# VTOL fixed-wing inspection drone

**Who and why**
- River authorities send small crews to inspect banks, outfalls and bridges along many kilometres of water.
- They work from small clearings with no runway. They need an electric drone that rises and lands vertically, then covers distance on a wing.

**Flight and payload**
- 45 minutes a flight, including 4 minutes of hover, and 30 km of river in that time.
- Payload 0.55 kg. Of this, 0.4 kg is our two-axis camera gimbal: 56 mm housing, 60 mm ball, 97 mm tall, four M3 threads on a 28 mm square in its top.
- Runs on 22.2 V, to suit the crews' chargers.

**Handling**
- Take-off mass at most 9 kg; span at most 2.7 m.
- Packs into pieces no larger than 1.7 x 0.9 x 0.5 m.
- One person rigs it in ten minutes with one hex key.
- A motor that lifts the aircraft off can be changed without breaking a bonded joint.

**Landing and safety**
- At least 50 mm between the ground and everything but the feet.
- Survives a foot that snags while drifting: 38 N sideways at the foot.
- A person beside it can stop every motor while at least 0.5 m outside the nearest propeller.

**Environment**
- -10 to 40 °C, left standing in the sun.
- Damp air and light drizzle.

**Business**
- 60 aircraft a year.
- A premium product: reliability counts before price, but waste doesn't sell.
- The maker is a small airframe workshop. It has no laminating room, and hardened production tooling won't pay at this volume.

# The design

**What the river asks of the airframe**

The first mass budget is 7.0 kg. Sheet skins and aluminium fittings bring my estimate nearer 8 kg, so I size for 8 kg, or 78 N. The cases are a 3 g gust (235 N on the wing), 35 N from each lift motor, 50 N from the pusher, and 38 N sideways at a foot.

**1. A wing for distance, four fixed rotors for the clearing**

Hover takes about 1 kW at 7 kg (45 A x 22.2 V) and 1.2 kW at 8 kg, since power rises with weight to the power 1.5. A plain multicopter would need 900 Wh for 45 minutes, or about 5.2 kg of battery at 80% use, and that weight raises the power again. Tilting rotors save a motor but put a moving joint in the lift path. I choose four fixed lift rotors and one pusher.

**2. No tail**

With blades parked along the booms, the centre section is 1.53 m long. A tail behind the rear rotors would have only 0.17 m left within the packing limit. A swept wing with tip fins and elevons needs none.

The wing has about 0.63 m² and cruises at 18 m/s with a lift coefficient of 0.63 (78 N / (198 Pa x 0.63 m²)). The mean chord's quarter point lies about 5 mm behind the rotors' middle. Balancing 8 mm ahead of that middle gives the bare wing a margin of 13/277, or 5%. Fuselage and booms reduce it by an amount still to be worked out; the battery stops must move if too little is left. One balance point is meant to serve both kinds of flight.

**3. A wing that comes apart at x = ±395 mm**

- A 20 x 17 mm carbon spar slides 195 mm into a 22 x 20.1 mm sleeve and takes bending.
- A 6 mm steel pin, 117 mm aft of the spar, takes twist.
- One M4 screw stops withdrawal.
- A bent aluminium tube joins the two sleeves at the centre.

The sleeve is most stressed just outside that tube: 104 N x 0.48 m / cos 23° = 54 N m at 3 g, over 317 mm³, gives 171 MPa. Woven carbon bears about 500 MPa in compression.

**4. Skins without laminating**

Printed skins would be slow and full of joints at this span. Vacuum-formed ASA, 0.7 mm on wing and body and 0.92 mm on the fins, needs only simple moulds and a router. Printed nylon strips back most body seams; a formed ASA channel backs each panel's leading edge.

ASA grows about 0.09 mm per metre and degree more than carbon: 2.7 mm over a 0.75 m panel warmed by 40 °C. Each panel is therefore fast to its spars only at root and tip. Five ribs slide on the spars, and the outer spar slides in the inner one. The boom shells slide on their tubes likewise.

**5. One tube from motor to motor**

Each boom's core is a 20 x 20 x 1 mm carbon tube, 1,026 mm long. A round tube would need keys; these flats set the motor seats and leg lugs. Rolling the tube by 3° gives the motors' outward lean, and the seats add 4° forward.

A rear motor at full thrust, 542 mm beyond the nylon saddle, gives 35 N x 542 mm / 434 mm³ = 44 MPa. If that end pulls fully and the other idles, about 21 N m twists the inner wing. Its bonded shells must carry that as a closed box, so they are structure. The shear is 21 N m / (2 x 9,100 mm² x 0.7 mm) = 1.6 MPa; whether it buckles a hot skin has to be calculated, and ribs added if so.

The legs are 4 mm 7075 plate. A snagged foot gives 38 N x 184 mm over two 8 x 4 mm bars, or 164 MPa in bending, a third of yield.

**6. Drives**

| Axis | Needed | Available |
|---|---|---|
| Lift rotor | 0.56 N m in hover at 8 kg (1.0 N m x 19.6 N / 35 N) | 0.6 rated, 1.0 peak |
| Pusher | about 0.5 N m in cruise (240 W at 4,700 rpm) | 0.8 rated, 1.55 peak |
| Elevon servo | about 0.06 N m | 0.35 rated, 0.7 peak |
| Camera pan, tilt | balanced ball, friction only | 0.05 rated, 0.1 peak |

Four lift motors give 140 N, 1.8 times the weight at 8 kg and 1.6 times at 9 kg. At 9 kg, hover would take 0.63 N m, just above the motors' rating: over 8.5 kg the aircraft needs stronger ones, unless a test shows that these bear four minutes of it. All five motors drive their propellers directly on two ball bearings. The lift seats are aluminium, with room for the plug and screws to be reached through a 34 mm hole under the boom.

The pusher stands on a 5 mm aluminium cross behind the firewall. Its disc clears the rear rotors by over 30 mm.

Each elevon has its own servo, a 2 mm pushrod underneath and a 0.5 mm aramid strip as hinge and gap seal. A 15 mm arm driving a 22 mm horn gives ±22°.

**7. Battery, camera and cover**

An 18 Ah pack lies on a 3 mm plywood deck. Stops leave it 0.5 mm at each end, so every change restores the balance. A yoke holds its nose and two straps its tail.

The gimbal hangs on four rubber dampers between the keels. The rear cover has two pins in front and two M4 screws behind, reached from below.

**8. Power and leads**

All five motors at peak draw 4 x 34 + 55 = 191 A for seconds. The battery plug takes 180 A steady and 300 A peak; the main fuse is 175 A. The controls are fed ahead of that fuse, so they stay powered if it opens.

Lift motor leads run through the rib windows and along the boom tubes. Two hoses join pitot and airspeed sensor. No fixed lead crosses the battery's sliding path. The arming button is on the left fin, and the radio has a kill command too.

**Making, for 60 sets a year**

- Skins and leading strips: vacuum-formed ASA, shallow or split so that they leave their moulds, then trimmed.
- Ribs, bulkheads, keels and deck: laser-cut 3 mm birch plywood with tabs and slots; the cover hoop is 6 mm.
- Rear webs and stringers: laser-cut ASA, to grow with the skins.
- Saddles, seam ribs, fin feet, servo mounts and most joining strips: sintered PA12, with no tooling for their odd angles.
- Elevons: printed hollow in ASA, standing, with rooms roofed at 45°.
- Motor seats and leg lugs: milled 6061. Legs, horns and motor cross: laser-cut aluminium.
- Power board: six layers of heavy copper, varnished. The controllers and the servo regulator get the same varnish before they are fitted, with cooling fins and contacts masked.
- Bought: carbon tubes, motors, propellers, servos, controllers, battery, avionics, gimbal, pitot, connectors and screws.

**Assembly and service**

1. Join belly and lower shells; bond in the strips.
2. Build the fuselage frame with controllers and pusher, and lay it in.
3. Build the wing frame: knuckle, sleeves, ribs, saddles, then booms with their legs on a flat bench.
4. Fit nose, deck and board. Lay all leads before the upper shells close.
5. Screw on boom caps and lift motors.
6. Build each panel on its spar, close its skins, add fin, elevons and servos; slide it on, which also mates its plug, and lock it.
7. Fit camera, battery and cover. Propellers go on last.

**Check against the brief**

- 45 minutes: to be tested. 400 Wh x 0.8 less 80 Wh of hover leaves 240 Wh, or 351 W for 41 minutes. I expect to need about 305 W at 8 kg and a lift-to-drag ratio of 9. A 16 Ah pack of the same size and 1.85 kg would leave 299 W and fall a minute short, and a longer pack couldn't slide out past the power board, so the 18 Ah pack has denser cells. That takes 216 Wh/kg, and whether such cells also give 191 A for seconds is still to be checked.
- 30 km: to be tested; 41 minutes at 18 m/s would give 44 km.
- Payload 0.55 kg: gimbal interface met, four M3 screws on a 28 mm square; the other 0.15 kg has no mounting in the model yet. Flight at full load to be tested.
- 22.2 V: met.
- Mass under 9 kg: about 8 kg estimated, to be weighed.
- Span: met, 2.42 m over the fins.
- Packing: met. Centre section 1.53 x 0.79 x 0.35 m with the pusher blades level; panels 1.00 x 0.60 x 0.41 m.
- One key: met, 2.5 mm for panels and cover. Ten minutes: to be tested.
- Motor change without unbonding: met.
- Ground clearance: met, 64 mm under the pusher's disc.
- Snagged foot: bending is covered by the sum above; twist from the foot's 75 mm offset is still to be added, then tested with the glue joints.
- Stop button: its place is met, about 0.68 m from the nearest lift rotor's disc; that it stops all five motors is to be tested.
- Heat and sun: growth is provided for in the panels. Belly, inner wing and fin skins are bonded to plywood or carbon, so their buckling needs a sum. The rear boom shells grow 1.6 mm over 0.44 m, but have 1.5 mm round the motor seats: those holes must be lengthened. Cold and hot soak to be tested, and flight time at -10 °C worked out from the cells' data.
- Drizzle: to be tested. The motors are open; the board, the controllers and the servo regulator are varnished. The plywood is drawn bare and must be sealed too. The cover lies too close on its ledges for a gasket, so its seam is wiped dry and taped over before a flight in drizzle. A roll of waterproof tape, not in the model yet, goes with each aircraft.
- Cost: not costed.

Three more weak spots remain. Losing one lift motor in hover loses the aircraft, and 8 kg could fall on someone. The autopilot therefore confines hover to a circle kept clear of people, with take-off commanded by radio from outside it. The circle's radius has still to be worked out from height and wind, and may rule out the smallest clearings; until then, safe work from small clearings counts as missed. The controllers rely on airflow without a fan; hover gives them little, so four minutes of it at 40 °C are to be tested, and a fan fitted if they overheat. With the camera level, the belly enters the top of a wide picture; the crews are still to be asked whether the gimbal must hang lower.

The circle's radius is not yet in the model that follows. It, the balance margin, the skins' buckling sums and the controllers' test hold up any flight near people; the check of the cells' current and the drizzle test hold up delivery.

design.py (build123d, millimetres) builds the pieces and their assembly, and ends with product, the parts list, where each made piece names the folder of its shop programs. Its other words: bodies: what moves as one, the first standing still; joins: how the copies of a body hold; joints: a tree, each at 0 in the pose drawn; loops: pins that close a linkage; cables: drawn only; order: each copy with the way it comes from, and how far; show: about six seconds of the product at work; yearly: how many are made in a year; spec: the ratings, loads, sizes and flows of such a product; drives: what moves each axis; tools: tool points with their payload; balances: it walks, flies, swims or balances. Part 1 of 4:

FILE: design.py
"""Tailless lift-plus-cruise VTOL inspection drone. The nose points to -y, and the aircraft's left side is +x."""

import math
from bisect import bisect
from functools import cache

from build123d import *


LEFT, RIGHT = 1, -1
SIDES = (LEFT, RIGHT)
UP, DOWN = 1, -1

# Skins
WALL, FIN_WALL = 0.7, 0.92
BOND, WIDE_BOND = 0.1, 0.14  # glue lines; the wide one where a formed or printed face scatters
FRAME_DEPTH = WALL + BOND  # ribs and bulkheads lie this far under the outer surface
PLY = 3
LAP, LAP_WALL, LAP_BOND = 6, 0.9, 0.2  # a joining strip reaches this far under each skin of a seam, bedded in filled epoxy
LAP_DEPTH = WALL + LAP_BOND
M3_CLEAR, CHAMFER = 3.4, 0.5
ALUMINIUM, HARD_ALUMINIUM = "aluminium 6061-T6", "aluminium 7075-T6"

# Wing
WING_Z = 212
SEAM_X, SEAM_GAP = 395, 0.6
SEAM_LEAD, SEAM_TRAIL = -126, 170
LEAD_SWEEP, TRAIL_SWEEP = 25, 18
TIP_X = 1150
SEAM_UP, TIP_UP = 27, 14.5
SEAM_DOWN, TIP_DOWN = 11, 8  # underside of the section
TRAIL_HALF = 1.1
CREST = 0.3  # share of the chord at which the section is thickest
REFLEX = 1.15
# Blends: x of the wall, reach along the span, and growth there of leading edge, trailing edge, top, underside and heel
ROOT_BLEND = (95, 95, 42, 36, 14, 14, 4)
TIP_BLEND = (1178, 42, 24, 0, 14, 8, 7)
BOOM_BLEND, BOOM_FILLET = 20, 8  # growth of both edges and of the underside at the booms

# Fuselage rows: y, half width, half width of the hump, top, widest line, belly
FUSELAGE = [
    (-541, 7, 7, 188, 181, 174),
    (-520, 43, 43, 223, 183, 163),
    (-470, 80, 76, 261, 189, 162),
    (-390, 101, 87, 291, 200, 158),
    (-290, 114, 92, 313, 211, 144),
    (-225, 121, 96.5, 324, 212, 138),
    (-165, 125, 99, 331, 212, 140),
    (-30, 121, 94, 340, 212, 143),
    (90, 98, 83, 344, 212, 166),
    (130, 89, 77, 343, 219, 180),
    (170, 79, 70, 338, 235, 197),
    (240, 55, 49, 323, 266, 232),
    (272, 31, 31, 311, 280, 249),
]
NOSE_Y, NOSE_Z = FUSELAGE[0][0], FUSELAGE[0][4]
TAIL_Y, TAIL_Z = FUSELAGE[-1][0], FUSELAGE[-1][4]
SHOULDER = (0.12, 0.6)  # shares of the height between which the side draws in to the hump
PARTING = [(NOSE_Y, NOSE_Z), (-295, WING_Z), (118, WING_Z), (TAIL_Y, TAIL_Z)]
PARTING_HALF, PARTING_RAMP = 130, 45
COVER_Y, COVER_HALF, COVER_GAP = -165, 104, 0.6
NOSE_JOINT = (118, -280)  # the centre skin is bonded from six mouldings, which meet in the wing roots

# Boom rows: y, half width, top, bottom
BOOM_X, BOOM_Z, BOOM_HALF = 323, 205, 22
BOOM = [
    (-590, 27, 223, 185),
    (-545, 29, 224, 183),
    (-490, 26, 224, 184),
    (-420, BOOM_HALF, 224, 186),
    (420, BOOM_HALF, 224, 186),
    (470, 25, 227, 186),
    (520, 30, 236, 186),
    (555, 28, 236, 189),
    (595, 20, 228, 196),
    (620, 11, 220, 203),
    (628, 4, 216, 208),
]
BOOM_FULLNESS = (2.5, 3)  # above and below the wing plane
CAP_Y, CAP_LENGTH, CAP_TIP_Z, CAP_WALL = -572, 50, 203, 1

# Fin rows: height above the wing plane, leading edge, trailing edge, half thickness
FIN_X, FIN_CANT, FIN_TOE = 1178, 2.3, 1.5
FIN_DRAFT = 5  # the flat ends slope to leave their moulds
FIN = [(-62, 299, 424, 5), (25, 156, 431, 11), (349, 307, 474, 8)]
FIN_FRAME_DEPTH = FIN_WALL + WIDE_BOND
FIN_RIB_HEIGHTS = (170, 300)
MAST_D, MAST_BORE, MAST_RAKE, MAST_LENGTH, MAST_START = 8, 6, 13, 310, 13
FIN_HUB, FIN_HUB_D, FIN_HUB_END, FIN_SPAR_HOLE = 45, 23, 19.6, (28, 24)  # the foot's grip on the spar
FIN_PIN_AHEAD, FIN_PIN_SPAN, FIN_PIN_HOLE, FIN_PIN_WEB = 28, (-78, -14), 12, 8  # from the spar's end
BATTEN_SPAN, BATTEN_DEPTH = (12, 340), 6  # along and behind the leading edge
BUTTON_AT, BUTTON_D = (270, 110), 12  # on the left fin's outer face

# Spars, measured along their swept line from the centre line
SPAR_Y, SPAR_Z, SPAR_SWEEP = -205, 223.5, 23
SPAR_DROOP = 1  # the spars' plane falls aft, so that they pass over the boom tubes and end in the middle of the thin tips
KNUCKLE_D, KNUCKLE_WALL, KNUCKLE_BEND, KNUCKLE_LEG = 20, 2, 80, 80
SLEEVE_D, SLEEVE_BORE, SLEEVE_SPAN = 22, 20.1, (35, 424)
SPAR_D, SPAR_BORE, SPAR_SPAN = 20, 17, (229, 760)
OUTER_SPAR_D, OUTER_SPAR_BORE, OUTER_SPAR_SPAN = 16.9, 15, (680, 1288)
CROSS_SPAR_D, CROSS_SPAR_BORE, CROSS_SPAR_Y, CROSS_SPAR_Z, CROSS_SPAR_HALF = 12, 10, -22, 217, 341
CENTRE_RIB_X = (190, 260)
PANEL_RIB_X = (545, 655, 780, 900, 1015, 1125)
RIB_RIM, WEB = 4.5, 2
STRINGER_SPAN, STRINGER_DEPTH = (412, 908), 6
LEAD_STRIP_SPAN, LEAD_STRIP_DEPTH, ROOT_STRIP_SPAN = (12, 812), 7, (135, 296)

# Panel joint: y and z where each part crosses the seam
END_RIB, SEAM_FLANGE = 2, (10, 1.8)
PLUG_AT, PLUG_SIZE = (14, 215), (20, 8, 12)
LOCK_AT, LOCK_REACH, TONGUE_SIZE = (50, 210), 17, (15, 5, 25)
PIN_AT, PIN_D, PIN_LENGTH = (80, 214), 6, 40
LOCK_ACCESS = 10

# Elevons
HINGE_X, HINGE_Y, HINGE_SWEEP, HINGE_TILT = 417, 124, 19, 5.5
ELEVON_LENGTH, ELEVON_GAP, HINGE_GAP = 376, 1.6, 1
HINGE_LENGTH = 2 * ELEVON_LENGTH + ELEVON_GAP
ELEVON_WALL, ELEVON_BEVEL, ELEVON_THROW = 0.75, 34, 22
TAPE, TAPE_FORE, TAPE_AFT = 0.5, 9, 7
HINGE_DEPTH = WALL + BOND + TAPE / 2
INNER, OUTER = 0, 1
BAY_ALONG, BAY_AHEAD = (190, 570), 50  # servo arms along and ahead of the hinge
BAY_CENTRE, BAY_WINDOW, BAY_FRAME, BAY_SCREWS, BAY_ROLL = (-16, -7.5), (44, 46), (62, 54), 53, 0.4
BAY_FRAME_LIFT, BAY_FRAME_THICK, BAY_BOSS = WALL + 0.35, 4.5, (7, 6.5)  # the flat frame is bedded in epoxy on the curved skin
SERVO_SIZE, SERVO_CENTRE, SERVO_LUGS, SERVO_Z = (30, 30, 10), (-19, -7.5), 36, 5.4
SERVO_ARM, SERVO_THROW, SERVO_COVER, SERVO_SCREW_HOLE = 15, (-36, 33), 1.2, 3  # this throw turns an elevon 22 degrees each way
HORN_HOLE, HORN_FOOT, HORN_SHEET, HORN_TENON = (2, -22), (12, 26, -2.5), 2, 5.5
ROD_D, ROD_HOLE, ROD_LENGTH, ROD_BEND, ROD_OFFSET, ROD_TIP, ROD_THREAD = 2, 2.1, 52, 3, 4.2, 4.5, 3.5

# Booms, lift rotors and legs
FRONT, REAR = -1, 1
CORNERS = [(side, end) for end in (FRONT, REAR) for side in SIDES]
ROTOR_Y, MOTOR_TILT, MOTOR_RAKE = 538, 3, 4  # the motors lean outward and forward
TUBE_SIDE, TUBE_WALL, TUBE_CORNER, TUBE_Z = 20, 1, 2, 199  # one square tube from motor to motor, rolled outward by the motors' lean
CROSS_SPAN, CROSS_WALL, CROSS_BOSS = (-96, -4), 2.2, 34
LINER_SPAN, LINER_FORMERS, LINER_FORMER = {FRONT: (297, 567), REAR: (275, 600)}, 415, 2.5  # distances from the rotors' middle
BOOM_STRIP, BOOM_STRIP_Z = 100, (206, 216.5)
SEAT_TOP = {FRONT: 27.5, REAR: 39.5}
SEAT_D, SEAT_POCKET, SEAT_CUP, SEAT_DECK = 42, 38, 13, 3
SEAT_POST, SEAT_STEP, SEAT_CORNER, SEAT_STOP = 19, 8, 5.5, 25
SPIGOT_LENGTH, SPIGOT_BORE, SPIGOT_CORNER = 28, 15, 1.5
SEAT_SLOT, SEAT_LEAD_Y = (10, 27), -13.5  # it passes the motor's plug
PHASE_SOCKET_AT = (39, 4)  # along and above the tube's axis
SEAT_HOLE, MOTOR_ACCESS = 45, 34
MOTOR_PCD = 25
LIFT_MOTOR, PUSH_MOTOR = (52, 37, 4, 13), (50, 50, 6, 15)  # diameter, length, shaft, bearing
MOTOR_BASE, MOTOR_BOSS, MOTOR_CAN, MOTOR_MAGNET, MOTOR_BEARING = 5, 7, 1.5, 2, 5
LIFT_HUB_D, LIFT_HUB, HUB_SCREWS = 22, 7, 12
PROP_WASHER_D, PROP_WASHER, PROP_WASHER_BORE, HUB_SCREW_HOLE = 19, 2, 4.2, 3.2
# Blade rows: radius, chord ahead of the axis, chord behind it, pitch angle, thickness, rise
LIFT_BLADE = [(8, 7, 7, 4, 5, 0), (22, 9, 11, 8, 4.5, 0.5), (35, 13, 20, 22, 4, 2), (52, 17, 34, 26, 3.6, 2), (86, 16, 30, 20, 3, 2),
              (134, 15, 24, 14, 2.4, 1.5), (181, 13, 18, 11, 1.8, 1), (218, 11, 14, 9, 1.4, 1), (229, 7, 12, 8, 1.1, 2)]
PUSH_BLADE = [(8, 8, 8, 35, 9, 0), (26, 9, 10, 45, 7, 0), (50, 13, 16, 42, 5, 0), (75, 15, 18, 33, 4, 0), (115, 14, 16, 23, 3, 0),
              (160, 10, 12, 17, 2.2, 0), (200, 6, 8, 14, 1.5, 0), (216, 1, 4, 13, 1, 0)]
PROP_ANGLES = (5, -4, -1, 1)
CAP_SCREWS, CAP_FLOOR, CAP_FORMER = [(0, 13), (-20, -9), (20, -9)], 2.5, 4
LEG_Y = {FRONT: -262, REAR: 240}
LEG_SHEET, LEG_TOP, LEG_KNEE, LEG_HALF, LEG_FOOT, LEG_BAR = 4, 222, 190, 35, (64, 87), 8
LEG_WINDOWS = [(114, 184), (38, 101), (7, 27)]
LEG_SCREWS, LEG_TOP_WINDOW = (56, 16), (42, 16)
LUG_WIDTH, LUG_PAD, LUG_REACH, LUG_WALLS = 8, 23, BOOM_HALF + 0.3, (2, 1.2)
LUG_THREAD, LUG_DRILLED, LUG_CHAMFER = 7, 9, 0.3
NOTCH = (9, LUG_WIDTH + 3)

# Fuselage frame
KEEL_X, DECK_Z, FLOOR_Z = 42, 235, 176
NOSE_FORMER_Y, FRONT_BULKHEAD_Y, REAR_BULKHEAD_Y, FIREWALL_Y = -500, -345, 122, 213.5
DECK_END, DECK_HALF, DECK_EAR, DECK_TABS, TAB = 193, 50, 90, (-290, -45, 80), 20
KEEL_FRONT_TAB_Z, KEEL_REAR_TAB_Z, LAP_Z, FRONT_BAND_Z = 200, 262, 208, 225
HOOP, HOOP_BAND, HOOP_POST, COVER_FORMER_Z = 6, 13, 76, 262
COVER_PINS, COVER_SCREWS, COVER_BLOCK, COVER_BLOCK_REACH = (30, 318), (38, 272), (16, 17, 10), 9
LEDGE_SPAN, BELLY_STRIP_SPAN, NOSE_STRIP_SPAN, TAIL_LIP_SPAN = (-245, 45), (-222, 55), (-497, -286), (125, 210)
LEDGE_FOOT, BELLY_STRIP_TOP = 233, 198
LEDGE_RELIEF = (-180, -80)  # a double glue line under the shoulder, where the formed skin's free side scatters most
INLET_AT, INLET_SIZE = (30, -430), (14, 60)

# Pusher
PUSH_Z = TAIL_Z
MOUNT_SHEET, MOUNT_PCD, MOUNT_HUB, MOUNT_ARM = 5, 60, 38, 10
PUSH_NECK, PUSH_HUB_D, PUSH_HUB = 18, 26, 14

# Pitot
PITOT_D, PITOT_SPAN, PITOT_TIP = 8, (-612, -494), 16
PITOT_SLEEVE_D, PITOT_SLEEVE = 12, 6

# Equipment
BATTERY_SIZE, BATTERY_Y, STRAP_Y, STRAP = (76, 190, 62), -175, (-140, -100), (20, 1)
BATTERY_STOP, BATTERY_PLAY, BATTERY_TIP, YOKE_Y = 6, 0.5, 2, -255  # tipped by so many degrees, the pack clears its rear stop
BOARD_SIZE, BOARD_CORNER, BOARD_Y, BOARD_HOLES, STANDOFF = (116, 84, 2), 4, 82, (106, 68), 10
BATTERY_SOCKET_AT, REGULATOR_SOCKET_AT = (-27, -29), (-36, -12)
FUSE_AT, FUSE_BLADE, FUSE_BODY, FUSE_PITCH = (17, -29), (41, 12, 0.8), (16, 12, 8), 30  # MIDI bolt-down fuse, ISO 8820-5
FUSE_POST, FUSE_SPIGOT, FUSE_HOLE = (10, 4.5), (7, 3.1), 7.2
MOTOR_SOCKETS_AT = [(51, 0), (-51, 0), (51, 19), (-51, 19), (51, -21)]
SIGNAL_SOCKETS = {"camera": (4, (7, 36)), "radio": (4, (21, 36)), "autopilot": (6, (-20, 36))}  # poles and place; no plug fits another voltage
DAMPER_D, DAMPER = 10, 10
PILOT_SIZE, PILOT_Y, PILOT_PLATE, PILOT_DAMPERS = (54, 40, 17), 163, (82, 48), (70, 36)
CAMERA_Y, CAMERA_Z, CAMERA_BALL, CAMERA_BASE, CAMERA_HOLE, CAMERA_LOOK = -85, 122, 60, 56, 80, 45
CAMERA_PLATE, CAMERA_DAMPERS, CAMERA_SCREWS, FLOOR_LENGTH = (74, 88), (60, 74), 28, 96
LIFT_ESC_SIZE, LIFT_ESC_Y, PUSH_ESC_SIZE, PUSH_ESC_Y, ESC_Z = (10, 56, 26), {FRONT: -95, REAR: 22}, (15, 66, 32), 70, 200
REGULATOR_SIZE, TIE, TIE_PITCH = (10, 44, 26), (4.6, 1), 24
GNSS_D, GNSS_HEIGHT, GNSS_AT, COMPASS_Y = 40, 13, (-70, -30), -395
RADIO_SIZE, RADIO_AT, AERIAL = (30, 78, 15), (70, -16), (8, 34, 56)  # aerials: diameter, height, distance apart
RADIO_GROOVE, RADIO_GROOVES, RADIO_FIN_PITCH = (2, 44, 4), 7, 3.4
RADIO_FAN = (25, 6, 23, 12)  # side, thickness, mouth and hub
AIRSPEED_SIZE, AIRSPEED_AT, BARB_PITCH, BARB = (24, 18, 10), (-74, 8), 4.4, 6
QS10, XT60, XT30, MR60 = (40, 19, 20), (15.7, 8.2, 11), (10.2, 5.2, 9), (20.5, 7.8, 17)  # sockets of these standards
JST_GH = {poles: (3.25 + 1.25 * poles, 4.3, 4.3) for poles, _ in SIGNAL_SOCKETS.values()}
SOCKET_PINS = {QS10: (20, 9), XT60: (7.2, 4.5), XT30: (5, 2.7)}  # pitch and hole
COVER_PIN, INSERT = (4, 10), (5, 6)

# Screws: thread, length, head diameter, head height, key
M3X6, M3X8, M3X10, M3X14 = ((3, length, 5.7, 1.65, 2) for length in (6, 8, 10, 14))
M4X10, M4X20 = ((4, length, 7.6, 2.2, 2.5) for length in (10, 20))
M5X8, CAP_SCREW = (5, 8, 9.5, 2.75, 3), (2.5, 6, 4.5, 2.5, 2)
SERVO_SCREW, SERVO_COVER_SCREW = ((2.2, length, 4.2, 1.8, 1.5) for length in (6.5, 8))
M3_WASHER, PUSH_WASHER = (7, 3.2, 0.5), (12, 6.4, 1.6)  # outside, bore, thickness
ROD_NUT, PUSH_NUT = (2, 4, 2.2, 1.6), (6, 10, 7, 5)  # thread, flats, height, height of the hexagon

DECK_TOP = DECK_Z + PLY
BOARD_Z = DECK_TOP + STANDOFF
BOARD_TOP = BOARD_Z + BOARD_SIZE[2]
PILOT_Z = DECK_TOP + DAMPER + PLY
CAMERA_TOP = FLOOR_Z + PLY + DAMPER
MOUNT_Y = FIREWALL_Y + PLY / 2
COVER_SCREW_Y = MOUNT_Y + BOND + COVER_BLOCK_REACH
FUSE_Z = BOARD_TOP + FUSE_POST[1]


def tan(angle):
    return math.tan(math.radians(angle))


def cos(angle):
    return math.cos(math.radians(angle))


def sin(angle):
    return math.sin(math.radians(angle))


def span(ends):
    return ends[1] - ends[0]


def at(plane, x=0, y=0, z=0):
    return plane.location * Pos(x, y, z)


def spaced(first, last, count):
    return [first + (last - first) * k / (count - 1) for k in range(count)]


def faired(rows, keys, at):
    """The row at a place between the given ones, on curves that never overshoot them."""
    rates = [[(v - u) / (q - p) for u, v in zip(a, b)] for a, b, p, q in zip(rows, rows[1:], keys, keys[1:])]
    slopes = [rates[0], *([2 * p * q / (p + q) if p * q > 0 else 0 for p, q in zip(a, b)] for a, b in zip(rates, rates[1:])), rates[-1]]
    k = min(max(bisect(keys, at) - 1, 0), len(rows) - 2)
    h = keys[k + 1] - keys[k]
    t = (at - keys[k]) / h
    return [(1 + 2 * t) * (1 - t) ** 2 * a + t * (1 - t) ** 2 * h * p + t * t * (3 - 2 * t) * b + t * t * (t - 1) * h * q
            for a, b, p, q in zip(rows[k], rows[k + 1], slopes[k], slopes[k + 1])]


def inset(outline, at, depth, closed):
    """The points of outline(at), moved within their plane until they lie depth under the surface."""
    step = 0.05
    points, before, after = ([Vector(p) for p in outline(at + k * step)] for k in (0, -1, 1))
    moved = []
    for k, point in enumerate(points):
        way = Vector()
        if closed or k > 0:
            way += (point - points[k - 1]).normalized()
        if closed or k < len(points) - 1:
            way += (points[(k + 1) % len(points)] - point).normalized()
        inward = Vector(-way.Y, way.X).normalized()
        slope = (after[k] - before[k]).dot(inward) / (2 * step)
        moved.append(point + inward * depth * math.hypot(1, slope))
    return moved


def section(points, closed, plane=Plane.XY):
    """A smooth ring through the points, or an aerofoil with a blunt trailing edge."""
    points = [plane.from_local_coords(Vector(p)) for p in points]
    curve = Edge.make_spline(points, periodic=closed, parameters=list(range(len(points) + closed)))
    return Wire([curve] if closed else [curve, Edge.make_line(points[-1], points[0])])


def lofted(wire_at, *runs):
    """One solid of several lofts, each through its run of stations."""
    first, *rest = (Solid.make_loft([wire_at(at) for at in run]) for run in runs)
    return first.fuse(*rest, glue=True) if rest else first


def across(y):
    """The plane across the aircraft at y; its normal points forward."""
    return Plane.XZ.offset(-y)


def ring_turns(count):
    return spaced(-90, 270, count + 1)[:-1]


# ---------------------------------------------------------------- the skin's bodies

TAIL_OPENING_Y = TAIL_Y - 1.5
NOSE_POLE, TAIL_POLE = NOSE_Y - 0.6, TAIL_Y + 14  # where the rounded ends would close


def fuselage_turn(y):
    return math.acos(1 - 2 * (y - NOSE_POLE) / (TAIL_POLE - NOSE_POLE))


def fuselage_outline(y):
    _, half, hump, top, mid, belly = faired(FUSELAGE, [fuselage_turn(row[0]) for row in FUSELAGE], fuselage_turn(y))
    points = []
    for turn in ring_turns(40):
        waist = min(max((sin(turn) - SHOULDER[0]) / (SHOULDER[1] - SHOULDER[0]), 0), 1)
        width = half - (half - hump) * waist * waist * (3 - 2 * waist)
        points.append((width * cos(turn), mid + sin(turn) * (top - mid if sin(turn) > 0 else mid - belly)))
    return points


def fuselage_section(y, depth, plane=Plane.XY):
    return section(inset(fuselage_outline, y, depth, True), True, plane)


@cache
def fuselage_body(depth=0):
    turns = spaced(fuselage_turn(NOSE_Y + 1.5 * depth), fuselage_turn(TAIL_Y - depth), 32)
    stations = [NOSE_POLE + (TAIL_POLE - NOSE_POLE) * (1 - math.cos(turn)) / 2 for turn in turns]
    return lofted(lambda y: fuselage_section(y, depth, across(y)), stations)


def boom_outline(y):
    _, half, top, bottom = faired(BOOM, [row[0] for row in BOOM], y)
    points = []
    for turn in ring_turns(24):
        power, height = (BOOM_FULLNESS[0], top - WING_Z) if sin(turn) > 0 else (BOOM_FULLNESS[1], WING_Z - bottom)
        reach = (abs(cos(turn)) ** power + abs(sin(turn)) ** power) ** (-1 / power)
        points.append((BOOM_X + half * reach * cos(turn), WING_Z + height * reach * sin(turn)))
    return points


@cache
def boom_body(depth=0):
    front, rear, end = BOOM[3][0], BOOM[4][0], BOOM[-1][0]
    tail = [rear + (end - depth - rear) * sin(turn) / sin(70) for turn in spaced(0, 70, 24)]
    ring = lambda y: section(inset(boom_outline, y, depth, True), True, across(y))
    straight = Solid.extrude(Face(ring(front)), (0, rear - front, 0))
    return straight.fuse(lofted(ring, spaced(CAP_Y - 8 + depth, front, 8)), lofted(ring, tail), glue=True)


def thickness(share):
    """Half thickness of a NACA four-digit section along its chord, 1 at the crest."""
    return 2.969 * math.sqrt(share) - 1.26 * share - 3.516 * share ** 2 + 2.843 * share ** 3 - 1.036 * share ** 4


def camber(share):
    """A mean line that is reflexed at its tail, 1 at the crest."""
    return share * (1 - share) * (1 - REFLEX * share) / (CREST * (1 - CREST) * (1 - REFLEX * CREST))


def aerofoil_height(row, share, way):
    _, _, up, down, heel = row
    return (up - down) / 2 * camber(share) + way * ((up + down) / 2 * thickness(share) + heel * share ** 2)


def aerofoil(row, short=0, count=33):
    """From the trailing edge over the top and back underneath. row: leading edge, trailing edge, top, underside, heel."""
    lead, trail = row[:2]
    points = []
    for turn in spaced(-1, 1, count):
        share = (0.75 * (1 - cos(90 * turn)) + 0.25 * abs(turn) ** 3) * (1 - short / (trail - lead))
        points.append((lead + share * (trail - lead), aerofoil_height(row, share, UP if turn < 0 else DOWN)))
    return points


def wing_row(x):
    out = (x - SEAM_X) / (TIP_X - SEAM_X)
    root = max(1 - (x - ROOT_BLEND[0]) / ROOT_BLEND[1], 0) ** 3
    tip = max(1 - (TIP_BLEND[0] - x) / TIP_BLEND[1], 0) ** 3
    boom = 1 / (1 + ((x - BOOM_X) / (BOOM_HALF + 1)) ** 6)
    fore, aft, top, under, heel = (root * a + tip * b for a, b in zip(ROOT_BLEND[2:], TIP_BLEND[2:]))
    return (SEAM_LEAD + (x - SEAM_X) * tan(LEAD_SWEEP) - fore - boom * BOOM_BLEND,
            SEAM_TRAIL + (x - SEAM_X) * tan(TRAIL_SWEEP) + aft + boom * BOOM_BLEND,
            SEAM_UP + (TIP_UP - SEAM_UP) * out + top,
            SEAM_DOWN + (TIP_DOWN - SEAM_DOWN) * out + under + boom * BOOM_FILLET,
            TRAIL_HALF + heel)


def wing_height(x, y, way):
    row = wing_row(abs(x))
    return WING_Z + aerofoil_height(row, (y - row[0]) / (row[1] - row[0]), way)


def wing_section(x, depth, plane=Plane.XY):
    points = inset(lambda at: aerofoil(wing_row(at), depth), x, depth, False)
    return section([p + Vector(0, WING_Z) for p in points], False, plane)


def wing_body(depth, *runs):
    return lofted(lambda x: wing_section(x, depth, Plane.YZ.offset(x)), *runs)


def inner_wing_body(depth):
    root, plain, near_boom = ROOT_BLEND[0] - 15 + depth, ROOT_BLEND[0] + ROOT_BLEND[1], 2 * BOOM_X - SEAM_X
    return wing_body(depth, spaced(root, plain, 7), (plain, near_boom), spaced(near_boom, SEAM_X + 7 - depth, 22))


@cache
def centre_body(depth=0):
    """Fuselage, inner wings and booms as one solid, or the room at a depth inside them."""
    side = inner_wing_body(depth) + boom_body(depth)
    return fuselage_body(depth) + [side, side.mirror(Plane.YZ)]


@cache
def panel_body(depth=0):
    plain = TIP_BLEND[0] - TIP_BLEND[1]
    return wing_body(depth, (SEAM_X - 6 + depth, plain), spaced(plain, TIP_BLEND[0] + 14 - depth, 8))


def fin_plane(side):
    """The middle plane of a fin: x runs aft, y up, and z toward the aircraft's left."""
    aft, up = Vector(side * sin(FIN_TOE), cos(FIN_TOE), 0), Vector(side * sin(FIN_CANT), 0, cos(FIN_CANT))
    return Plane((side * FIN_X, 0, WING_Z), x_dir=aft, z_dir=aft.cross(up))


def fin_row(height, low, high):
    return [a + (b - a) * (height - low[0]) / (high[0] - low[0]) for a, b in zip(low[1:], high[1:])]


def fin_outline(height, short):
    lead, trail, half = fin_row(height, *FIN[1:])
    return aerofoil((lead, trail, half, half, TRAIL_HALF), short)


def fin_section(height, depth, plane=Plane.XY):
    return section(inset(lambda at: fin_outline(at, depth), height, depth, False), False, plane)


@cache
def fin_body(depth=0):
    """Skeg and fin in their own plane."""
    foot, root, top, drop = FIN[0][0] + depth, FIN[1][0], FIN[2][0] - depth, 20 * tan(FIN_DRAFT)
    lead, trail, half = fin_row(foot - 1, *FIN[:2])
    skeg = section(aerofoil((lead + 2 * depth, trail - depth, half - depth, half - depth, TRAIL_HALF - depth)), False, across(foot - 1))
    with BuildPart() as fin:
        add(Solid.make_loft([skeg, *(fin_section(height, depth, across(height)) for height in (root, top + 1))], ruled=True))
        with BuildSketch(Plane.YZ):
            Polygon((foot, 0), (foot + drop, -20), (top - drop, -20), (top, 0), (top - drop, 20), (foot + drop, 20), align=None)
        extrude(amount=600, mode=Mode.INTERSECT)
    return fin.solid()


def beyond_parting(way, gap):
    """All that lies more than gap above or below the parting of the centre shells. Beside nose and tail it ramps back to the wing plane."""
    far = 700
    level = [(y, WING_Z) for y, _ in PARTING]

    def profile(x, line):
        edge = [(y, z + way * gap) for y, z in [(-far, line[0][1]), *line, (far, line[-1][1])]]
        return Wire.make_polygon([(x, y, z) for y, z in [*edge, (far, WING_Z + way * far / 2), (-far, WING_Z + way * far / 2)]])

    stations = [(-far, level), (-PARTING_HALF - PARTING_RAMP, level), (-PARTING_HALF, PARTING)]
    stations += [(-x, line) for x, line in reversed(stations)]
    return Solid.make_loft([profile(x, line) for x, line in stations], ruled=True)


@cache
def centre_skin():
    """The centre section's skin, open at the seams, the boom mouths and the tail."""
    with BuildPart() as skin:
        add(centre_body())
        add(centre_body(WALL), mode=Mode.SUBTRACT)
        with BuildSketch():
            with Locations((0, CAP_Y + BOND)):
                Rectangle(2 * SEAM_X - SEAM_GAP, 1300, align=(Align.CENTER, Align.MIN))
            with Locations((0, TAIL_OPENING_Y)):
                Rectangle(2 * COVER_HALF, 50, align=(Align.CENTER, Align.MIN), mode=Mode.SUBTRACT)
        extrude(amount=400, mode=Mode.INTERSECT)
    return skin.part


@cache
def centre_half(way):
    return centre_skin() & beyond_parting(way, BOND / 2)


# ---------------------------------------------------------------- places

def handed(plane, side):
    """A plane of the left side, or its mirror image on the right with x turned round."""
    flip = lambda v: Vector(side * v.X, v.Y, v.Z)
    return Plane(flip(plane.origin), x_dir=side * flip(plane.x_dir), z_dir=flip(plane.z_dir))


def turned(plane, side):
    """A plane of the left side, or its mirror image on the right with z turned round."""
    return handed(plane, side) if side == LEFT else Plane(handed(plane, side).location * Rot(0, 180, 0))


def spar_y(x):
    return SPAR_Y + abs(x) * tan(SPAR_SWEEP) * cos(SPAR_DROOP)


def spar_z(x):
    return SPAR_Z - abs(x) * tan(SPAR_SWEEP) * sin(SPAR_DROOP)


def swept_plane(point):
    """At a point of the left side: z runs outward along the spar, x aft and y up."""
    aft, out = (Vector(way).rotate(Axis.X, -SPAR_DROOP) for way in ((-sin(SPAR_SWEEP), cos(SPAR_SWEEP)), (cos(SPAR_SWEEP), sin(SPAR_SWEEP))))
    return Plane(point, x_dir=aft, z_dir=out)


def spar_plane(along):
    return swept_plane((0, SPAR_Y, SPAR_Z)).offset(along)


def seam_plane(at):
    return swept_plane((SEAM_X, *at))


LOCK_PLANE = Plane(seam_plane(LOCK_AT).offset(-LOCK_REACH).origin, x_dir=spar_plane(0).z_dir, z_dir=-spar_plane(0).y_dir)


def hinge_point(along, aft=0):
    """The plan point at a distance along the left hinge line, and square to it."""
    return HINGE_X + along * cos(HINGE_SWEEP) - aft * sin(HINGE_SWEEP), HINGE_Y + along * sin(HINGE_SWEEP) + aft * cos(HINGE_SWEEP)


def on_wing(along, aft, way):
    return Vector(*hinge_point(along, aft), wing_height(*hinge_point(along, aft), way))


def hinge_plane(along):
    """On the left hinge line: x runs outward, y aft along the upper surface, z up."""
    first, last = (on_wing(at, 0, UP) - Vector(0, 0, HINGE_DEPTH) for at in (0, HINGE_LENGTH))
    way = (last - first).normalized()
    aft = Vector(-sin(HINGE_SWEEP) * cos(HINGE_TILT), cos(HINGE_SWEEP) * cos(HINGE_TILT), -sin(HINGE_TILT))
    return Plane(first + way * along, x_dir=way, z_dir=way.cross(aft))


def elevon_start(bay):
    return bay * (ELEVON_LENGTH + ELEVON_GAP)


def bay_plane(bay):
    """On the wing's underside below a left servo's arm; x is parallel to the hinge."""
    along, aft = BAY_ALONG[bay] + BAY_CENTRE[0], BAY_CENTRE[1] - BAY_AHEAD
    way = hinge_plane(0).x_dir
    chordwise = on_wing(along, aft + 1, DOWN) - on_wing(along, aft - 1, DOWN)
    plane = Plane(on_wing(along, aft, DOWN), x_dir=way, z_dir=way.cross(chordwise))
    along_error = (plane.origin - hinge_plane(along).origin).dot(way)
    return Plane(plane.from_local_coords((-BAY_CENTRE[0] - along_error, -BAY_CENTRE[1], 0)), x_dir=way, z_dir=plane.z_dir)


BAY_SEAT = Pos(*BAY_CENTRE) * Rot(0, -BAY_ROLL, 0)  # the skin round the window, seen from the bay's plane


def linkage(bay):
    """The left servo's axis, the hole in its arm and the hole in the horn."""
    axis = bay_plane(bay).from_local_coords((0, 0, SERVO_Z))
    horn = hinge_plane(BAY_ALONG[bay]).from_local_coords((0, *HORN_HOLE))
    apart = (horn - axis).length
    toward = (horn - axis) / apart
    reach = (SERVO_ARM ** 2 - ROD_LENGTH ** 2 + apart ** 2) / (2 * apart)
    arm = axis + toward * reach + toward.cross(hinge_plane(0).x_dir) * math.sqrt(SERVO_ARM ** 2 - reach ** 2)
    return axis, arm, horn


def link_plane(start, end):
    """At start, with x along the hinge and y toward end."""
    way = hinge_plane(0).x_dir
    return Plane(start, x_dir=way, z_dir=way.cross(end - start))


def tube_plane(side, y=0):
    """On a boom tube's axis: z runs aft and y down, square to the tube's faces."""
    return Plane((side * BOOM_X, y, TUBE_Z), x_dir=(cos(MOTOR_TILT), 0, -side * sin(MOTOR_TILT)), z_dir=(0, 1, 0))


def seat_plane(side, end):
    """On the boom tube under a lift motor: z along the motor's axis, y toward the wing."""
    up = Vector(side * tan(MOTOR_TILT), -tan(MOTOR_RAKE), 1)
    return Plane((side * BOOM_X, end * ROTOR_Y, TUBE_Z), x_dir=Vector(0, -end, 0).cross(up), z_dir=up)


def motor_plane(side, end):
    return seat_plane(side, end).offset(SEAT_TOP[end])


PUSH_PLANE = Plane((0, MOUNT_Y, PUSH_Z), x_dir=(1, 0, 0), z_dir=(0, 1, 0))


def square(width, length=None):
    return [(i * width / 2, j * (length or width) / 2) for j in (-1, 1) for i in (1, -1)]


def bolt_circle(diameter, start=45):
    return [(diameter / 2 * cos(start + 90 * k), diameter / 2 * sin(start + 90 * k)) for k in range(4)]


def lug_places():
    return [(side, LEG_Y[end] + way * LEG_SCREWS[0] / 2) for side, end in CORNERS for way in (-1, 1)]


def seat_hole_centre(side, end):
    return tuple(motor_plane(side, end).offset(-2).origin)[:2]


def motor_access_centre(side, end):
    """Under a lift motor, where a key reaches its screws and a finger its plug."""
    return tuple(seat_plane(side, end).offset(BOOM[1][3] - TUBE_Z).origin)[:2]


def cover_screw_points():
    return [(side * COVER_SCREWS[0], COVER_SCREW_Y) for side in SIDES]


# ---------------------------------------------------------------- formed skins

def cover_plan(grow):
    with BuildSketch() as plan:
        with Locations((0, COVER_Y - grow)):
            Rectangle(2 * (COVER_HALF + grow), 480, align=(Align.CENTER, Align.MIN))
    return plan.sketch


def leg_notches():
    """Where the leg lugs come through the left boom's inboard side."""
    with BuildSketch() as plan:
        with Locations([(BOOM_X - BOOM_HALF, y) for side, y in lug_places() if side == LEFT]):
            RectangleRounded(*NOTCH, 3.2)
    return plan.sketch


def air_inlets():
    with BuildSketch() as plan:
        with Locations([(side * INLET_AT[0], INLET_AT[1]) for side in SIDES]):
            SlotOverall(INLET_SIZE[1], INLET_SIZE[0], rotation=90)
    return plan.sketch


def pitot_notch():
    return Solid.make_cylinder(PITOT_D / 2 + BOND, 20, across(NOSE_Y + 10).shift_origin((0, NOSE_Y + 10, NOSE_Z)))


def nose_edge(grow=0):
    """The left half of the nose shell's plan, from the cover's corner forward."""
    x, y = NOSE_JOINT
    return [(COVER_HALF + COVER_GAP / 2 + grow, COVER_Y - COVER_GAP / 2), (x + grow, y), (x + grow, NOSE_Y - 20)]


def make_nose_shell():
    edge = nose_edge(-BOND)
    with BuildPart() as shell:
        add(centre_half(UP))
        with BuildSketch():
            Polygon(*reversed(edge), *((-x, y) for x, y in edge), align=None)
        extrude(amount=400, mode=Mode.INTERSECT)
        add(pitot_notch(), mode=Mode.SUBTRACT)
    return shell.part


def root_edge(grow=0):
    """The inboard edge of the left upper and lower shells, from tail to nose."""
    edge = nose_edge(grow)
    return [(edge[0][0], TAIL_Y), *edge]


def side_plan():
    with BuildSketch() as plan:
        Polygon(*root_edge(), (200, -700), (500, -700), (500, 700), (200, 700), align=None)
        add(leg_notches(), mode=Mode.SUBTRACT)
    return plan.sketch


@cache
def make_left_upper_shell():
    with BuildPart() as shell:
        add(centre_half(UP))
        with BuildSketch():
            add(side_plan())
            with Locations([seat_hole_centre(LEFT, end) for end in (FRONT, REAR)]):
                Circle(SEAT_HOLE / 2, mode=Mode.SUBTRACT)
        extrude(amount=400, mode=Mode.INTERSECT)
    return shell.part


def make_right_upper_shell():
    return mirror(make_left_upper_shell(), Plane.YZ)


def make_belly_shell():
    edge = root_edge(-BOND)
    with BuildPart() as shell:
        add(centre_half(DOWN))
        with BuildSketch():
            Polygon(*reversed(edge), *((-x, y) for x, y in edge), align=None)
            add(air_inlets(), mode=Mode.SUBTRACT)
            with Locations((0, CAMERA_Y)):
                Circle(CAMERA_HOLE / 2, mode=Mode.SUBTRACT)
            with Locations(cover_screw_points()):
                Circle(LOCK_ACCESS / 2, mode=Mode.SUBTRACT)
        extrude(amount=400, mode=Mode.INTERSECT)
        add(pitot_notch(), mode=Mode.SUBTRACT)
    return shell.part


@cache
def make_left_lower_shell():
    with BuildPart() as shell:
        add(centre_half(DOWN))
        split(bisect_by=Plane.XY.offset(WING_Z - BOND), keep=Keep.BOTTOM)
        with BuildSketch():
            add(side_plan())
            with Locations([motor_access_centre(LEFT, end) for end in (FRONT, REAR)]):
                Circle(MOTOR_ACCESS / 2, mode=Mode.SUBTRACT)
            with Locations(tuple(LOCK_PLANE.origin)[:2]):
                Circle(LOCK_ACCESS / 2, mode=Mode.SUBTRACT)
        extrude(amount=400, mode=Mode.INTERSECT)
    return shell.part


def make_right_lower_shell():
    return mirror(make_left_lower_shell(), Plane.YZ)


def make_rear_cover():
    with BuildPart() as cover:
        add(centre_half(UP))
        extrude(cover_plan(-COVER_GAP / 2), amount=400, mode=Mode.INTERSECT)
    return cover.part


def hinge_location(along=0, aft=0):
    return Location((*hinge_point(along, aft), 0), (0, 0, HINGE_SWEEP))


def elevon_cutout():
    with BuildSketch() as plan:
        with Locations(hinge_location(HINGE_LENGTH / 2, -HINGE_GAP / 2)):
            RectangleRounded(HINGE_LENGTH + 2 * ELEVON_GAP, 70, 2.2, align=(Align.CENTER, Align.MIN))
    return plan.sketch


def bay_point(bay, x=0):
    """The plan point of a left servo window's centre, or of a point beside it."""
    return tuple((bay_plane(bay).location * BAY_SEAT * Pos(x, 0, 0)).position)[:2]


def servo_windows():
    with BuildSketch() as plan:
        with Locations([Location((*bay_point(bay), 0), (0, 0, HINGE_SWEEP)) for bay in (INNER, OUTER)]):
            RectangleRounded(*BAY_WINDOW, 3)
    return plan.sketch


def servo_screw_points():
    return [bay_point(bay, way * BAY_SCREWS / 2) for bay in (INNER, OUTER) for way in (-1, 1)]


@cache
def panel_skin():
    """The left panel's skin from the seam to the fin, with the room for the elevons."""
    with BuildPart() as skin:
        add(panel_body())
        add(panel_body(WALL), mode=Mode.SUBTRACT)
        split(bisect_by=Plane.YZ.offset(SEAM_X + SEAM_GAP / 2))
        split(bisect_by=fin_plane(LEFT).offset(-1.5), keep=Keep.BOTTOM)
        add(fin_plane(LEFT).location * fin_body(-WIDE_BOND), mode=Mode.SUBTRACT)
        extrude(elevon_cutout(), amount=400, mode=Mode.SUBTRACT)
    return skin.part


@cache
def make_left_upper_skin():
    with BuildPart() as skin:
        add(panel_skin())
        split(bisect_by=Plane.XY.offset(WING_Z + BOND / 2))
    return skin.part


@cache
def make_left_lower_skin():
    with BuildPart() as skin:
        add(panel_skin())
        split(bisect_by=Plane.XY.offset(WING_Z - BOND / 2), keep=Keep.BOTTOM)
        with BuildSketch():
            add(servo_windows())
            with Locations(servo_screw_points()):
                Circle(SERVO_SCREW_HOLE / 2)
        extrude(amount=400, mode=Mode.SUBTRACT)
    return skin.part


def make_right_upper_skin():
    return mirror(make_left_upper_skin(), Plane.YZ)


def make_right_lower_skin():
    return mirror(make_left_lower_skin(), Plane.YZ)


def fin_spar_plane(along=OUTER_SPAR_SPAN[1]):
    """The left spar as seen from its fin's plane."""
    return Plane(fin_plane(LEFT).location.inverse() * spar_plane(along).location)


FIN_PIN_PLANE = Plane(fin_spar_plane().location * Pos(-FIN_PIN_AHEAD, 0))


def at_inner_skin(plane):
    """Where an axis of the left fin's foot passes its inner skin."""
    return tuple(plane.offset((1.5 - FIN[1][3] - plane.origin.Z) / plane.z_dir.Z).origin)[:2]


def fin_root_holes():
    with BuildSketch() as holes:
        with Locations(at_inner_skin(fin_spar_plane())):
            SlotOverall(*FIN_SPAR_HOLE)
        with Locations(at_inner_skin(FIN_PIN_PLANE)):
            Circle(FIN_PIN_HOLE / 2)
    return holes.sketch


@cache
def fin_half():
    with BuildPart() as skin:
        add(fin_body())
        add(fin_body(FIN_WALL), mode=Mode.SUBTRACT)
        split(bisect_by=Plane.XY.offset(BOND / 2))
    return skin.part


def make_left_outer_fin_skin():
    with BuildPart() as skin:
        add(fin_half())
        with Locations(BUTTON_AT):
            Cylinder(BUTTON_D / 2 + WIDE_BOND, 40, mode=Mode.SUBTRACT)
    return skin.part


def make_right_outer_fin_skin():
    return mirror(fin_half(), Plane.XY)


@cache
def make_right_inner_fin_skin():
    with BuildPart() as skin:
        add(fin_half())
        extrude(fin_root_holes(), amount=20, mode=Mode.SUBTRACT)
    return skin.part


def make_left_inner_fin_skin():
    return mirror(make_right_inner_fin_skin(), Plane.XY)


# ---------------------------------------------------------------- joining strips behind the skins' seams
# Each is bonded to the frame or to the first skin, and stands out as a lip that locates the second skin and laps it.

def strip_under(body, region, wall=LAP_WALL):
    """What lies within a region of a thin layer under a body's skin."""
    with BuildPart() as strip:
        add(region)
        add(body(LAP_DEPTH), mode=Mode.INTERSECT)
        add(body(LAP_DEPTH + wall), mode=Mode.SUBTRACT)
    return strip.part


def along_root(ends, low, high):
    """A band over the left root's seam, between two heights."""
    (corner_x, corner_y), (x, y), _ = nose_edge()
    line = [(corner_x + (x - corner_x) * (ends[0] - corner_y) / (y - corner_y), ends[0]), (corner_x, corner_y), (corner_x, ends[1])]
    with BuildPart() as band:
        with BuildSketch(Plane.XY.offset(low)):
            Polygon(*((x + LAP, y) for x, y in line), *((x - LAP, y) for x, y in reversed(line)), align=None)
        extrude(amount=high - low)
    return band.part


def along_parting(ends, first, last):
    """A band over the left side's parting, which runs straight between two of its points."""
    line = [(y, first[1] + (last[1] - first[1]) * (y - first[0]) / (last[0] - first[0])) for y in ends]
    with BuildPart() as band:
        with BuildSketch(Plane.YZ):
            Polygon(*((y, z - LAP) for y, z in line), *((y, z + LAP) for y, z in reversed(line)), align=None)
        extrude(amount=PARTING_HALF)
    return band.part


@cache
def make_left_cover_ledge():
    """Joins the nose shell to the upper shell, and runs on aft as the ledge on which the cover's side lies."""
    with BuildPart() as relief:
        with Locations((COVER_HALF, LEDGE_RELIEF[0], LEDGE_FOOT)):
            Box(4 * LAP, span(LEDGE_RELIEF), 60, align=(Align.CENTER, Align.MIN, Align.MIN))
        add(centre_body(LAP_DEPTH + LAP_BOND), mode=Mode.SUBTRACT)
    with BuildPart() as ledge:
        add(strip_under(centre_body, along_root(LEDGE_SPAN, LEDGE_FOOT, 300), LAP_WALL + LAP_BOND))
        add(relief.part, mode=Mode.SUBTRACT)
    return ledge.part


@cache
def make_left_belly_strip():
    return strip_under(fuselage_body, along_root(BELLY_STRIP_SPAN, 130, BELLY_STRIP_TOP))


@cache
def make_left_nose_strip():
    return strip_under(fuselage_body, along_parting(NOSE_STRIP_SPAN, *PARTING[:2]))


@cache
def make_left_tail_lip():
    """Bonded in the belly; the cover's tail shuts over it."""
    return strip_under(fuselage_body, along_parting(TAIL_LIP_SPAN, *PARTING[2:]))


@cache
def make_left_root_strip():
    """Behind the inner wing's leading edge."""
    (first, last), bends = ROOT_STRIP_SPAN, [(x, wing_row(x)[0] + LEAD_STRIP_DEPTH) for x in spaced(*ROOT_STRIP_SPAN, 9)]
    with BuildPart() as band:
        with BuildSketch():
            with BuildLine():
                Spline(*bends)
                Polyline(bends[-1], (last, -300), (first, -300), bends[0])
            make_face()
        extrude(amount=300, dir=(0, 0, 1))
    return strip_under(inner_wing_body, band.part)


def make_right_cover_ledge():
    return mirror(make_left_cover_ledge(), Plane.YZ)


def make_right_belly_strip():
    return mirror(make_left_belly_strip(), Plane.YZ)


def make_right_nose_strip():
    return mirror(make_left_nose_strip(), Plane.YZ)


def make_right_tail_lip():
    return mirror(make_left_tail_lip(), Plane.YZ)


def make_right_root_strip():
    return mirror(make_left_root_strip(), Plane.YZ)


# On the left panel's leading edge: x runs outward along it, z forward
LEAD_PLANE = Plane((SEAM_X, SEAM_LEAD, WING_Z), x_dir=(cos(LEAD_SWEEP), sin(LEAD_SWEEP), 0), z_dir=(sin(LEAD_SWEEP), -cos(LEAD_SWEEP), 0))


def panel_nose(depth):
    """The plain part of the left panel, as its leading edge sees it."""
    return LEAD_PLANE.location.inverse() * wing_body(depth, (SEAM_X - 6 + depth, TIP_BLEND[0] - TIP_BLEND[1]))


@cache
def make_left_leading_strip():
    """A formed channel behind the panel's leading edge, which closes its torsion box."""
    with BuildPart() as strip:
        with Locations((LEAD_STRIP_SPAN[0], 0, -LEAD_STRIP_DEPTH)):
            Box(span(LEAD_STRIP_SPAN), 40, 20, align=(Align.MIN, Align.CENTER, Align.MIN))
        add(panel_nose(LAP_DEPTH), mode=Mode.INTERSECT)
        add(panel_nose(LAP_DEPTH + WALL), mode=Mode.SUBTRACT)
    return strip.part


def make_right_leading_strip():
    return mirror(make_left_leading_strip(), Plane.YZ)


FIN_SWEEP = math.degrees(math.atan2(FIN[2][1] - FIN[1][1], FIN[2][0] - FIN[1][0]))
# On a fin's leading edge at its root: z runs up along it, y aft
BATTEN_PLANE = Plane((FIN[1][1], FIN[1][0], 0), x_dir=(0, 0, 1), z_dir=(sin(FIN_SWEEP), cos(FIN_SWEEP), 0))


def make_fin_batten():
    """Fills the fin's sharp leading edge, and is the glue face of both its skins."""
    with BuildPart() as batten:
        add(bar(Plane.XY, 30, 2 * BATTEN_DEPTH, *BATTEN_SPAN))
        add(BATTEN_PLANE.location.inverse() * fin_body(FIN_FRAME_DEPTH), mode=Mode.INTERSECT)
    return batten.part


def boom_strips(first, last, half=2 * BOOM_HALF):
    """The strips behind both side seams of the left boom."""
    low, high = BOOM_STRIP_Z
    return strip_under(boom_body, Solid.make_box(2 * BOOM_HALF + half, last - first, high - low, Plane((BOOM_X - half, first, low))))


def liner_former():
    """It slides on the tube of either side, so that the shell follows the tube's bending and is free to grow in the sun."""
    with BuildSketch() as former:
        add(Face(section(boom_section(LEG_Y[FRONT], LAP_DEPTH), True)))
        with Locations((0, TUBE_Z - BOOM_Z)):
            for side in SIDES:
                RectangleRounded(TUBE_SIDE + 0.3, TUBE_SIDE + 0.3, TUBE_CORNER, rotation=side * MOTOR_TILT, mode=Mode.SUBTRACT)
            with Locations((0, 16.8)):
                RectangleRounded(22, 9, 3, mode=Mode.SUBTRACT)
            with Locations([(side * 15.8, 5) for side in SIDES]):
                SlotOverall(17, 6, rotation=90, mode=Mode.SUBTRACT)
    return former.sketch

def boom_liner(end):
    """Both strips of a boom's end, on two formers and a bar. It is drawn about the boom's middle plane."""
    (near, far), to_middle = LINER_SPAN[end], Pos(-BOOM_X, 0, 0)
    with BuildPart() as bar_at_tip:
        with Locations((BOOM_X, end * (far - 2), BOOM_STRIP_Z[0] + 1.5)):
            Box(4 * BOOM_HALF, 2, 2)
        add(boom_body(LAP_DEPTH + LAP_WALL / 2), mode=Mode.INTERSECT)
    with BuildPart() as formers:
        with BuildSketch(*(across(end * y).shift_origin((0, end * y, BOOM_Z)) for y in (near + 2, LINER_FORMERS))):
            add(liner_former())
        extrude(amount=LINER_FORMER / 2, both=True)
    with BuildPart() as liner:
        add([to_middle * boom_strips(*sorted((end * near, end * far))), to_middle * bar_at_tip.part, formers.part])
    return liner.part


def make_front_boom_liner():
    return boom_liner(FRONT)


def make_rear_boom_liner():
    return boom_liner(REAR)


def make_boom_strip():
    """Behind the boom's outboard seam, from the wing to the liner."""
    return Part(boom_strips(-BOOM_STRIP / 2, BOOM_STRIP / 2, half=0).solids())


# ---------------------------------------------------------------- wing structure

def swept_hole(diameter):
    """Length and height of the slot that lets a swept tube through a rib."""
    return diameter / cos(SPAR_SWEEP) + PLY * tan(SPAR_SWEEP) + 2 * BOND, diameter + 2 * BOND


def rib_window(x, front, back):
    """Centre, length and height of a lightening slot that leaves a rim all round."""
    top = min(wing_height(x, y, UP) for y in (front + 3, back - 3)) - RIB_RIM
    bottom = max(wing_height(x, y, DOWN) for y in (front + 3, back - 3)) + RIB_RIM
    return ((front + back) / 2, (top + bottom) / 2), back - front, round(top - bottom)


def rib_tail(x):
    """Where a panel rib meets the rear web."""
    return HINGE_Y + (x - PLY / 2 - HINGE_X) * tan(HINGE_SWEEP) - (HINGE_GAP / 2 + WEB + BOND) / cos(HINGE_SWEEP)


def stringer_y(x):
    return (spar_y(x) + rib_tail(x)) / 2 - 6


def fin_pin_at(x):
    """y and z of the fin's pin, where it passes a rib."""
    ahead = FIN_PIN_AHEAD / cos(SPAR_SWEEP)
    return spar_y(x) - ahead * cos(SPAR_DROOP), spar_z(x) + ahead * sin(SPAR_DROOP)


def rib_windows(x):
    nose = (wing_row(x)[0] + 20, spar_y(x) - 19)
    if x < SEAM_X:
        spans = [nose, (spar_y(x) + 19, CROSS_SPAR_Y - 13), (CROSS_SPAR_Y + 13, CROSS_SPAR_Y + 52)]
    else:
        spans = [nose, (spar_y(x) + 17, stringer_y(x) - 4.5), (stringer_y(x) + 4.5, rib_tail(x) - 22)]
    return [rib_window(x, *span) for span in spans]


def wing_rib(x, tube):
    """Its outline lies as the aircraft's y and z do."""
    with BuildPart() as rib:
        with BuildSketch():
            add(Face(wing_section(x - PLY / 2, FRAME_DEPTH)))
            add(Face(wing_section(x + PLY / 2, FRAME_DEPTH)), mode=Mode.INTERSECT)
            with Locations((wing_row(x + PLY / 2)[0] + LEAD_STRIP_DEPTH / cos(LEAD_SWEEP) + 0.5, WING_Z)):
                Rectangle(30, 40, align=(Align.MAX, Align.CENTER), mode=Mode.SUBTRACT)  # room for the leading edge's strip
            if x < SEAM_X:
                with Locations((wing_row(x)[1] - 25, WING_Z)):
                    Rectangle(60, 40, align=(Align.MIN, Align.CENTER), mode=Mode.SUBTRACT)
                with Locations((CROSS_SPAR_Y, CROSS_SPAR_Z)):
                    Circle(CROSS_SPAR_D / 2 + BOND, mode=Mode.SUBTRACT)
            else:
                tail = rib_tail(x)
                under_tape = wing_height(x, tail, UP) - 2
                Polygon((tail, 190), (tail + 90, 190), (tail + 90, 250), (tail - 9, 250), (tail - 9, under_tape + 1), (tail, under_tape), align=None, mode=Mode.SUBTRACT)
            with Locations((spar_y(x), spar_z(x))):
                SlotOverall(*swept_hole(tube), mode=Mode.SUBTRACT)
            if STRINGER_SPAN[0] < x < STRINGER_SPAN[1]:
                with Locations((stringer_y(x), stringer_top(x) - STRINGER_DEPTH - BOND)):
                    Rectangle(WEB + 1.6, 20, align=(Align.CENTER, Align.MIN), mode=Mode.SUBTRACT)
            last = x == PANEL_RIB_X[-1]
            if last:
                with Locations(fin_pin_at(x)):
                    SlotOverall(*swept_hole(MAST_D), mode=Mode.SUBTRACT)
            for centre, length, height in rib_windows(x)[last:]:
                with Locations(centre):
                    SlotOverall(length, min(height, length - 2), mode=Mode.SUBTRACT)
        extrude(amount=PLY / 2, both=True, dir=(0, 0, 1))
    return rib.part


def make_root_rib():
    return wing_rib(CENTRE_RIB_X[0], SLEEVE_D)


def make_boom_rib():
    return wing_rib(CENTRE_RIB_X[1], SLEEVE_D)


def make_panel_rib_a():
    return wing_rib(PANEL_RIB_X[0], SPAR_D)


def make_panel_rib_b():
    return wing_rib(PANEL_RIB_X[1], SPAR_D)


def make_panel_rib_c():
    return wing_rib(PANEL_RIB_X[2], OUTER_SPAR_D)


def make_panel_rib_d():
    return wing_rib(PANEL_RIB_X[3], OUTER_SPAR_D)


def make_panel_rib_e():
    return wing_rib(PANEL_RIB_X[4], OUTER_SPAR_D)


def make_panel_rib_f():
    return wing_rib(PANEL_RIB_X[5], OUTER_SPAR_D)


WEB_PLANE = Plane((*hinge_point(0, -(HINGE_GAP + WEB) / 2), 0), x_dir=(cos(HINGE_SWEEP), sin(HINGE_SWEEP), 0), z_dir=(sin(HINGE_SWEEP), -cos(HINGE_SWEEP), 0))


def make_rear_web():
    """Closes the wing ahead of the elevons; their hinge strips are bonded between it and the upper skin."""
    ends = (0, HINGE_LENGTH)
    top = [(along, hinge_plane(along).origin.Z - TAPE / 2) for along in ends]
    bottom = [(along, on_wing(along, 0, DOWN).Z + FRAME_DEPTH) for along in ends]
    with BuildPart() as web:
        with BuildSketch():
            Polygon(*bottom, *reversed(top), align=None)
        extrude(amount=WEB / 2, both=True)
    return web.part


STRINGER_WAY = Vector(1, stringer_y(1) - stringer_y(0)).normalized()
STRINGER_PLANE = Plane((0, stringer_y(0), 0), x_dir=STRINGER_WAY, z_dir=STRINGER_WAY.cross(Vector(0, 0, 1)))


def stringer_top(x):
    return wing_height(x, stringer_y(x) + WEB / 2, UP) - FRAME_DEPTH


def make_stringer():
    """Halves the flat part of the upper skin, which the wing's bending presses."""
    top = [(x / STRINGER_WAY.X, stringer_top(x)) for x in spaced(*STRINGER_SPAN, 3)]
    bottom = [(along, z - STRINGER_DEPTH) for along, z in reversed(top)]
    with BuildPart() as stringer:
        with BuildSketch():
            Polygon(*reversed(bottom), *reversed(top), align=None)
        extrude(amount=WEB / 2, both=True)
    return stringer.part


def make_spar_knuckle():
    """A bent tube that joins the two sleeves; its origin is where their lines meet."""
    tangent = KNUCKLE_BEND * tan(SPAR_SWEEP)
    left, right = (Vector(side * cos(SPAR_SWEEP), sin(SPAR_SWEEP)) for side in SIDES)
    with BuildPart() as knuckle:
        with BuildLine() as path:
            Line(right * (tangent + KNUCKLE_LEG), right * tangent)
            RadiusArc(right * tangent, left * tangent, -KNUCKLE_BEND)
            Line(left * tangent, left * (tangent + KNUCKLE_LEG))
        with BuildSketch(Plane(right * (tangent + KNUCKLE_LEG), z_dir=-right)):
            Circle(KNUCKLE_D / 2)
            Circle(KNUCKLE_D / 2 - KNUCKLE_WALL, mode=Mode.SUBTRACT)
        sweep(path=path.line)
    return knuckle.part


def rod(plane, diameter, start, end):
    return Solid.make_cylinder(diameter / 2, end - start, plane.offset(start))


def bar(plane, width, height, start, end):
    return plane.offset(start).location * Pos(-width / 2, -height / 2) * Solid.make_box(width, height, end - start)


def lead_in(plane, diameter, way):
    """A countersink at the mouth of a bore that runs from the plane along way * z."""
    return Solid.make_cone(diameter / 2 + 0.7, diameter / 2, 0.7, plane if way > 0 else Plane(plane.origin, z_dir=-plane.z_dir))


SPAR_AT = (spar_y(SEAM_X), spar_z(SEAM_X))


def seam_flanges():
    """They stiffen the seam rib from the sleeve to the rear pin, and widen its glue faces."""
    (width, thick), face, stations = SEAM_FLANGE, SEAM_X - SEAM_GAP / 2, spaced(SPAR_AT[0] - 12, PIN_AT[0] + 6, 5)
    with BuildPart() as flanges:
        add(wing_body(FRAME_DEPTH, (face - width, face - END_RIB)))
        with BuildSketch(Plane.YZ.offset(face)):
            for way in (UP, DOWN):
                inside = [(y, wing_height(face, y, way) - way * (FRAME_DEPTH + thick)) for y in stations]
                Polygon(*[*inside, *((y, WING_Z + way * 40) for y in (stations[-1], stations[0]))][::way], align=None)
        extrude(amount=-width, mode=Mode.INTERSECT)
    return flanges.part
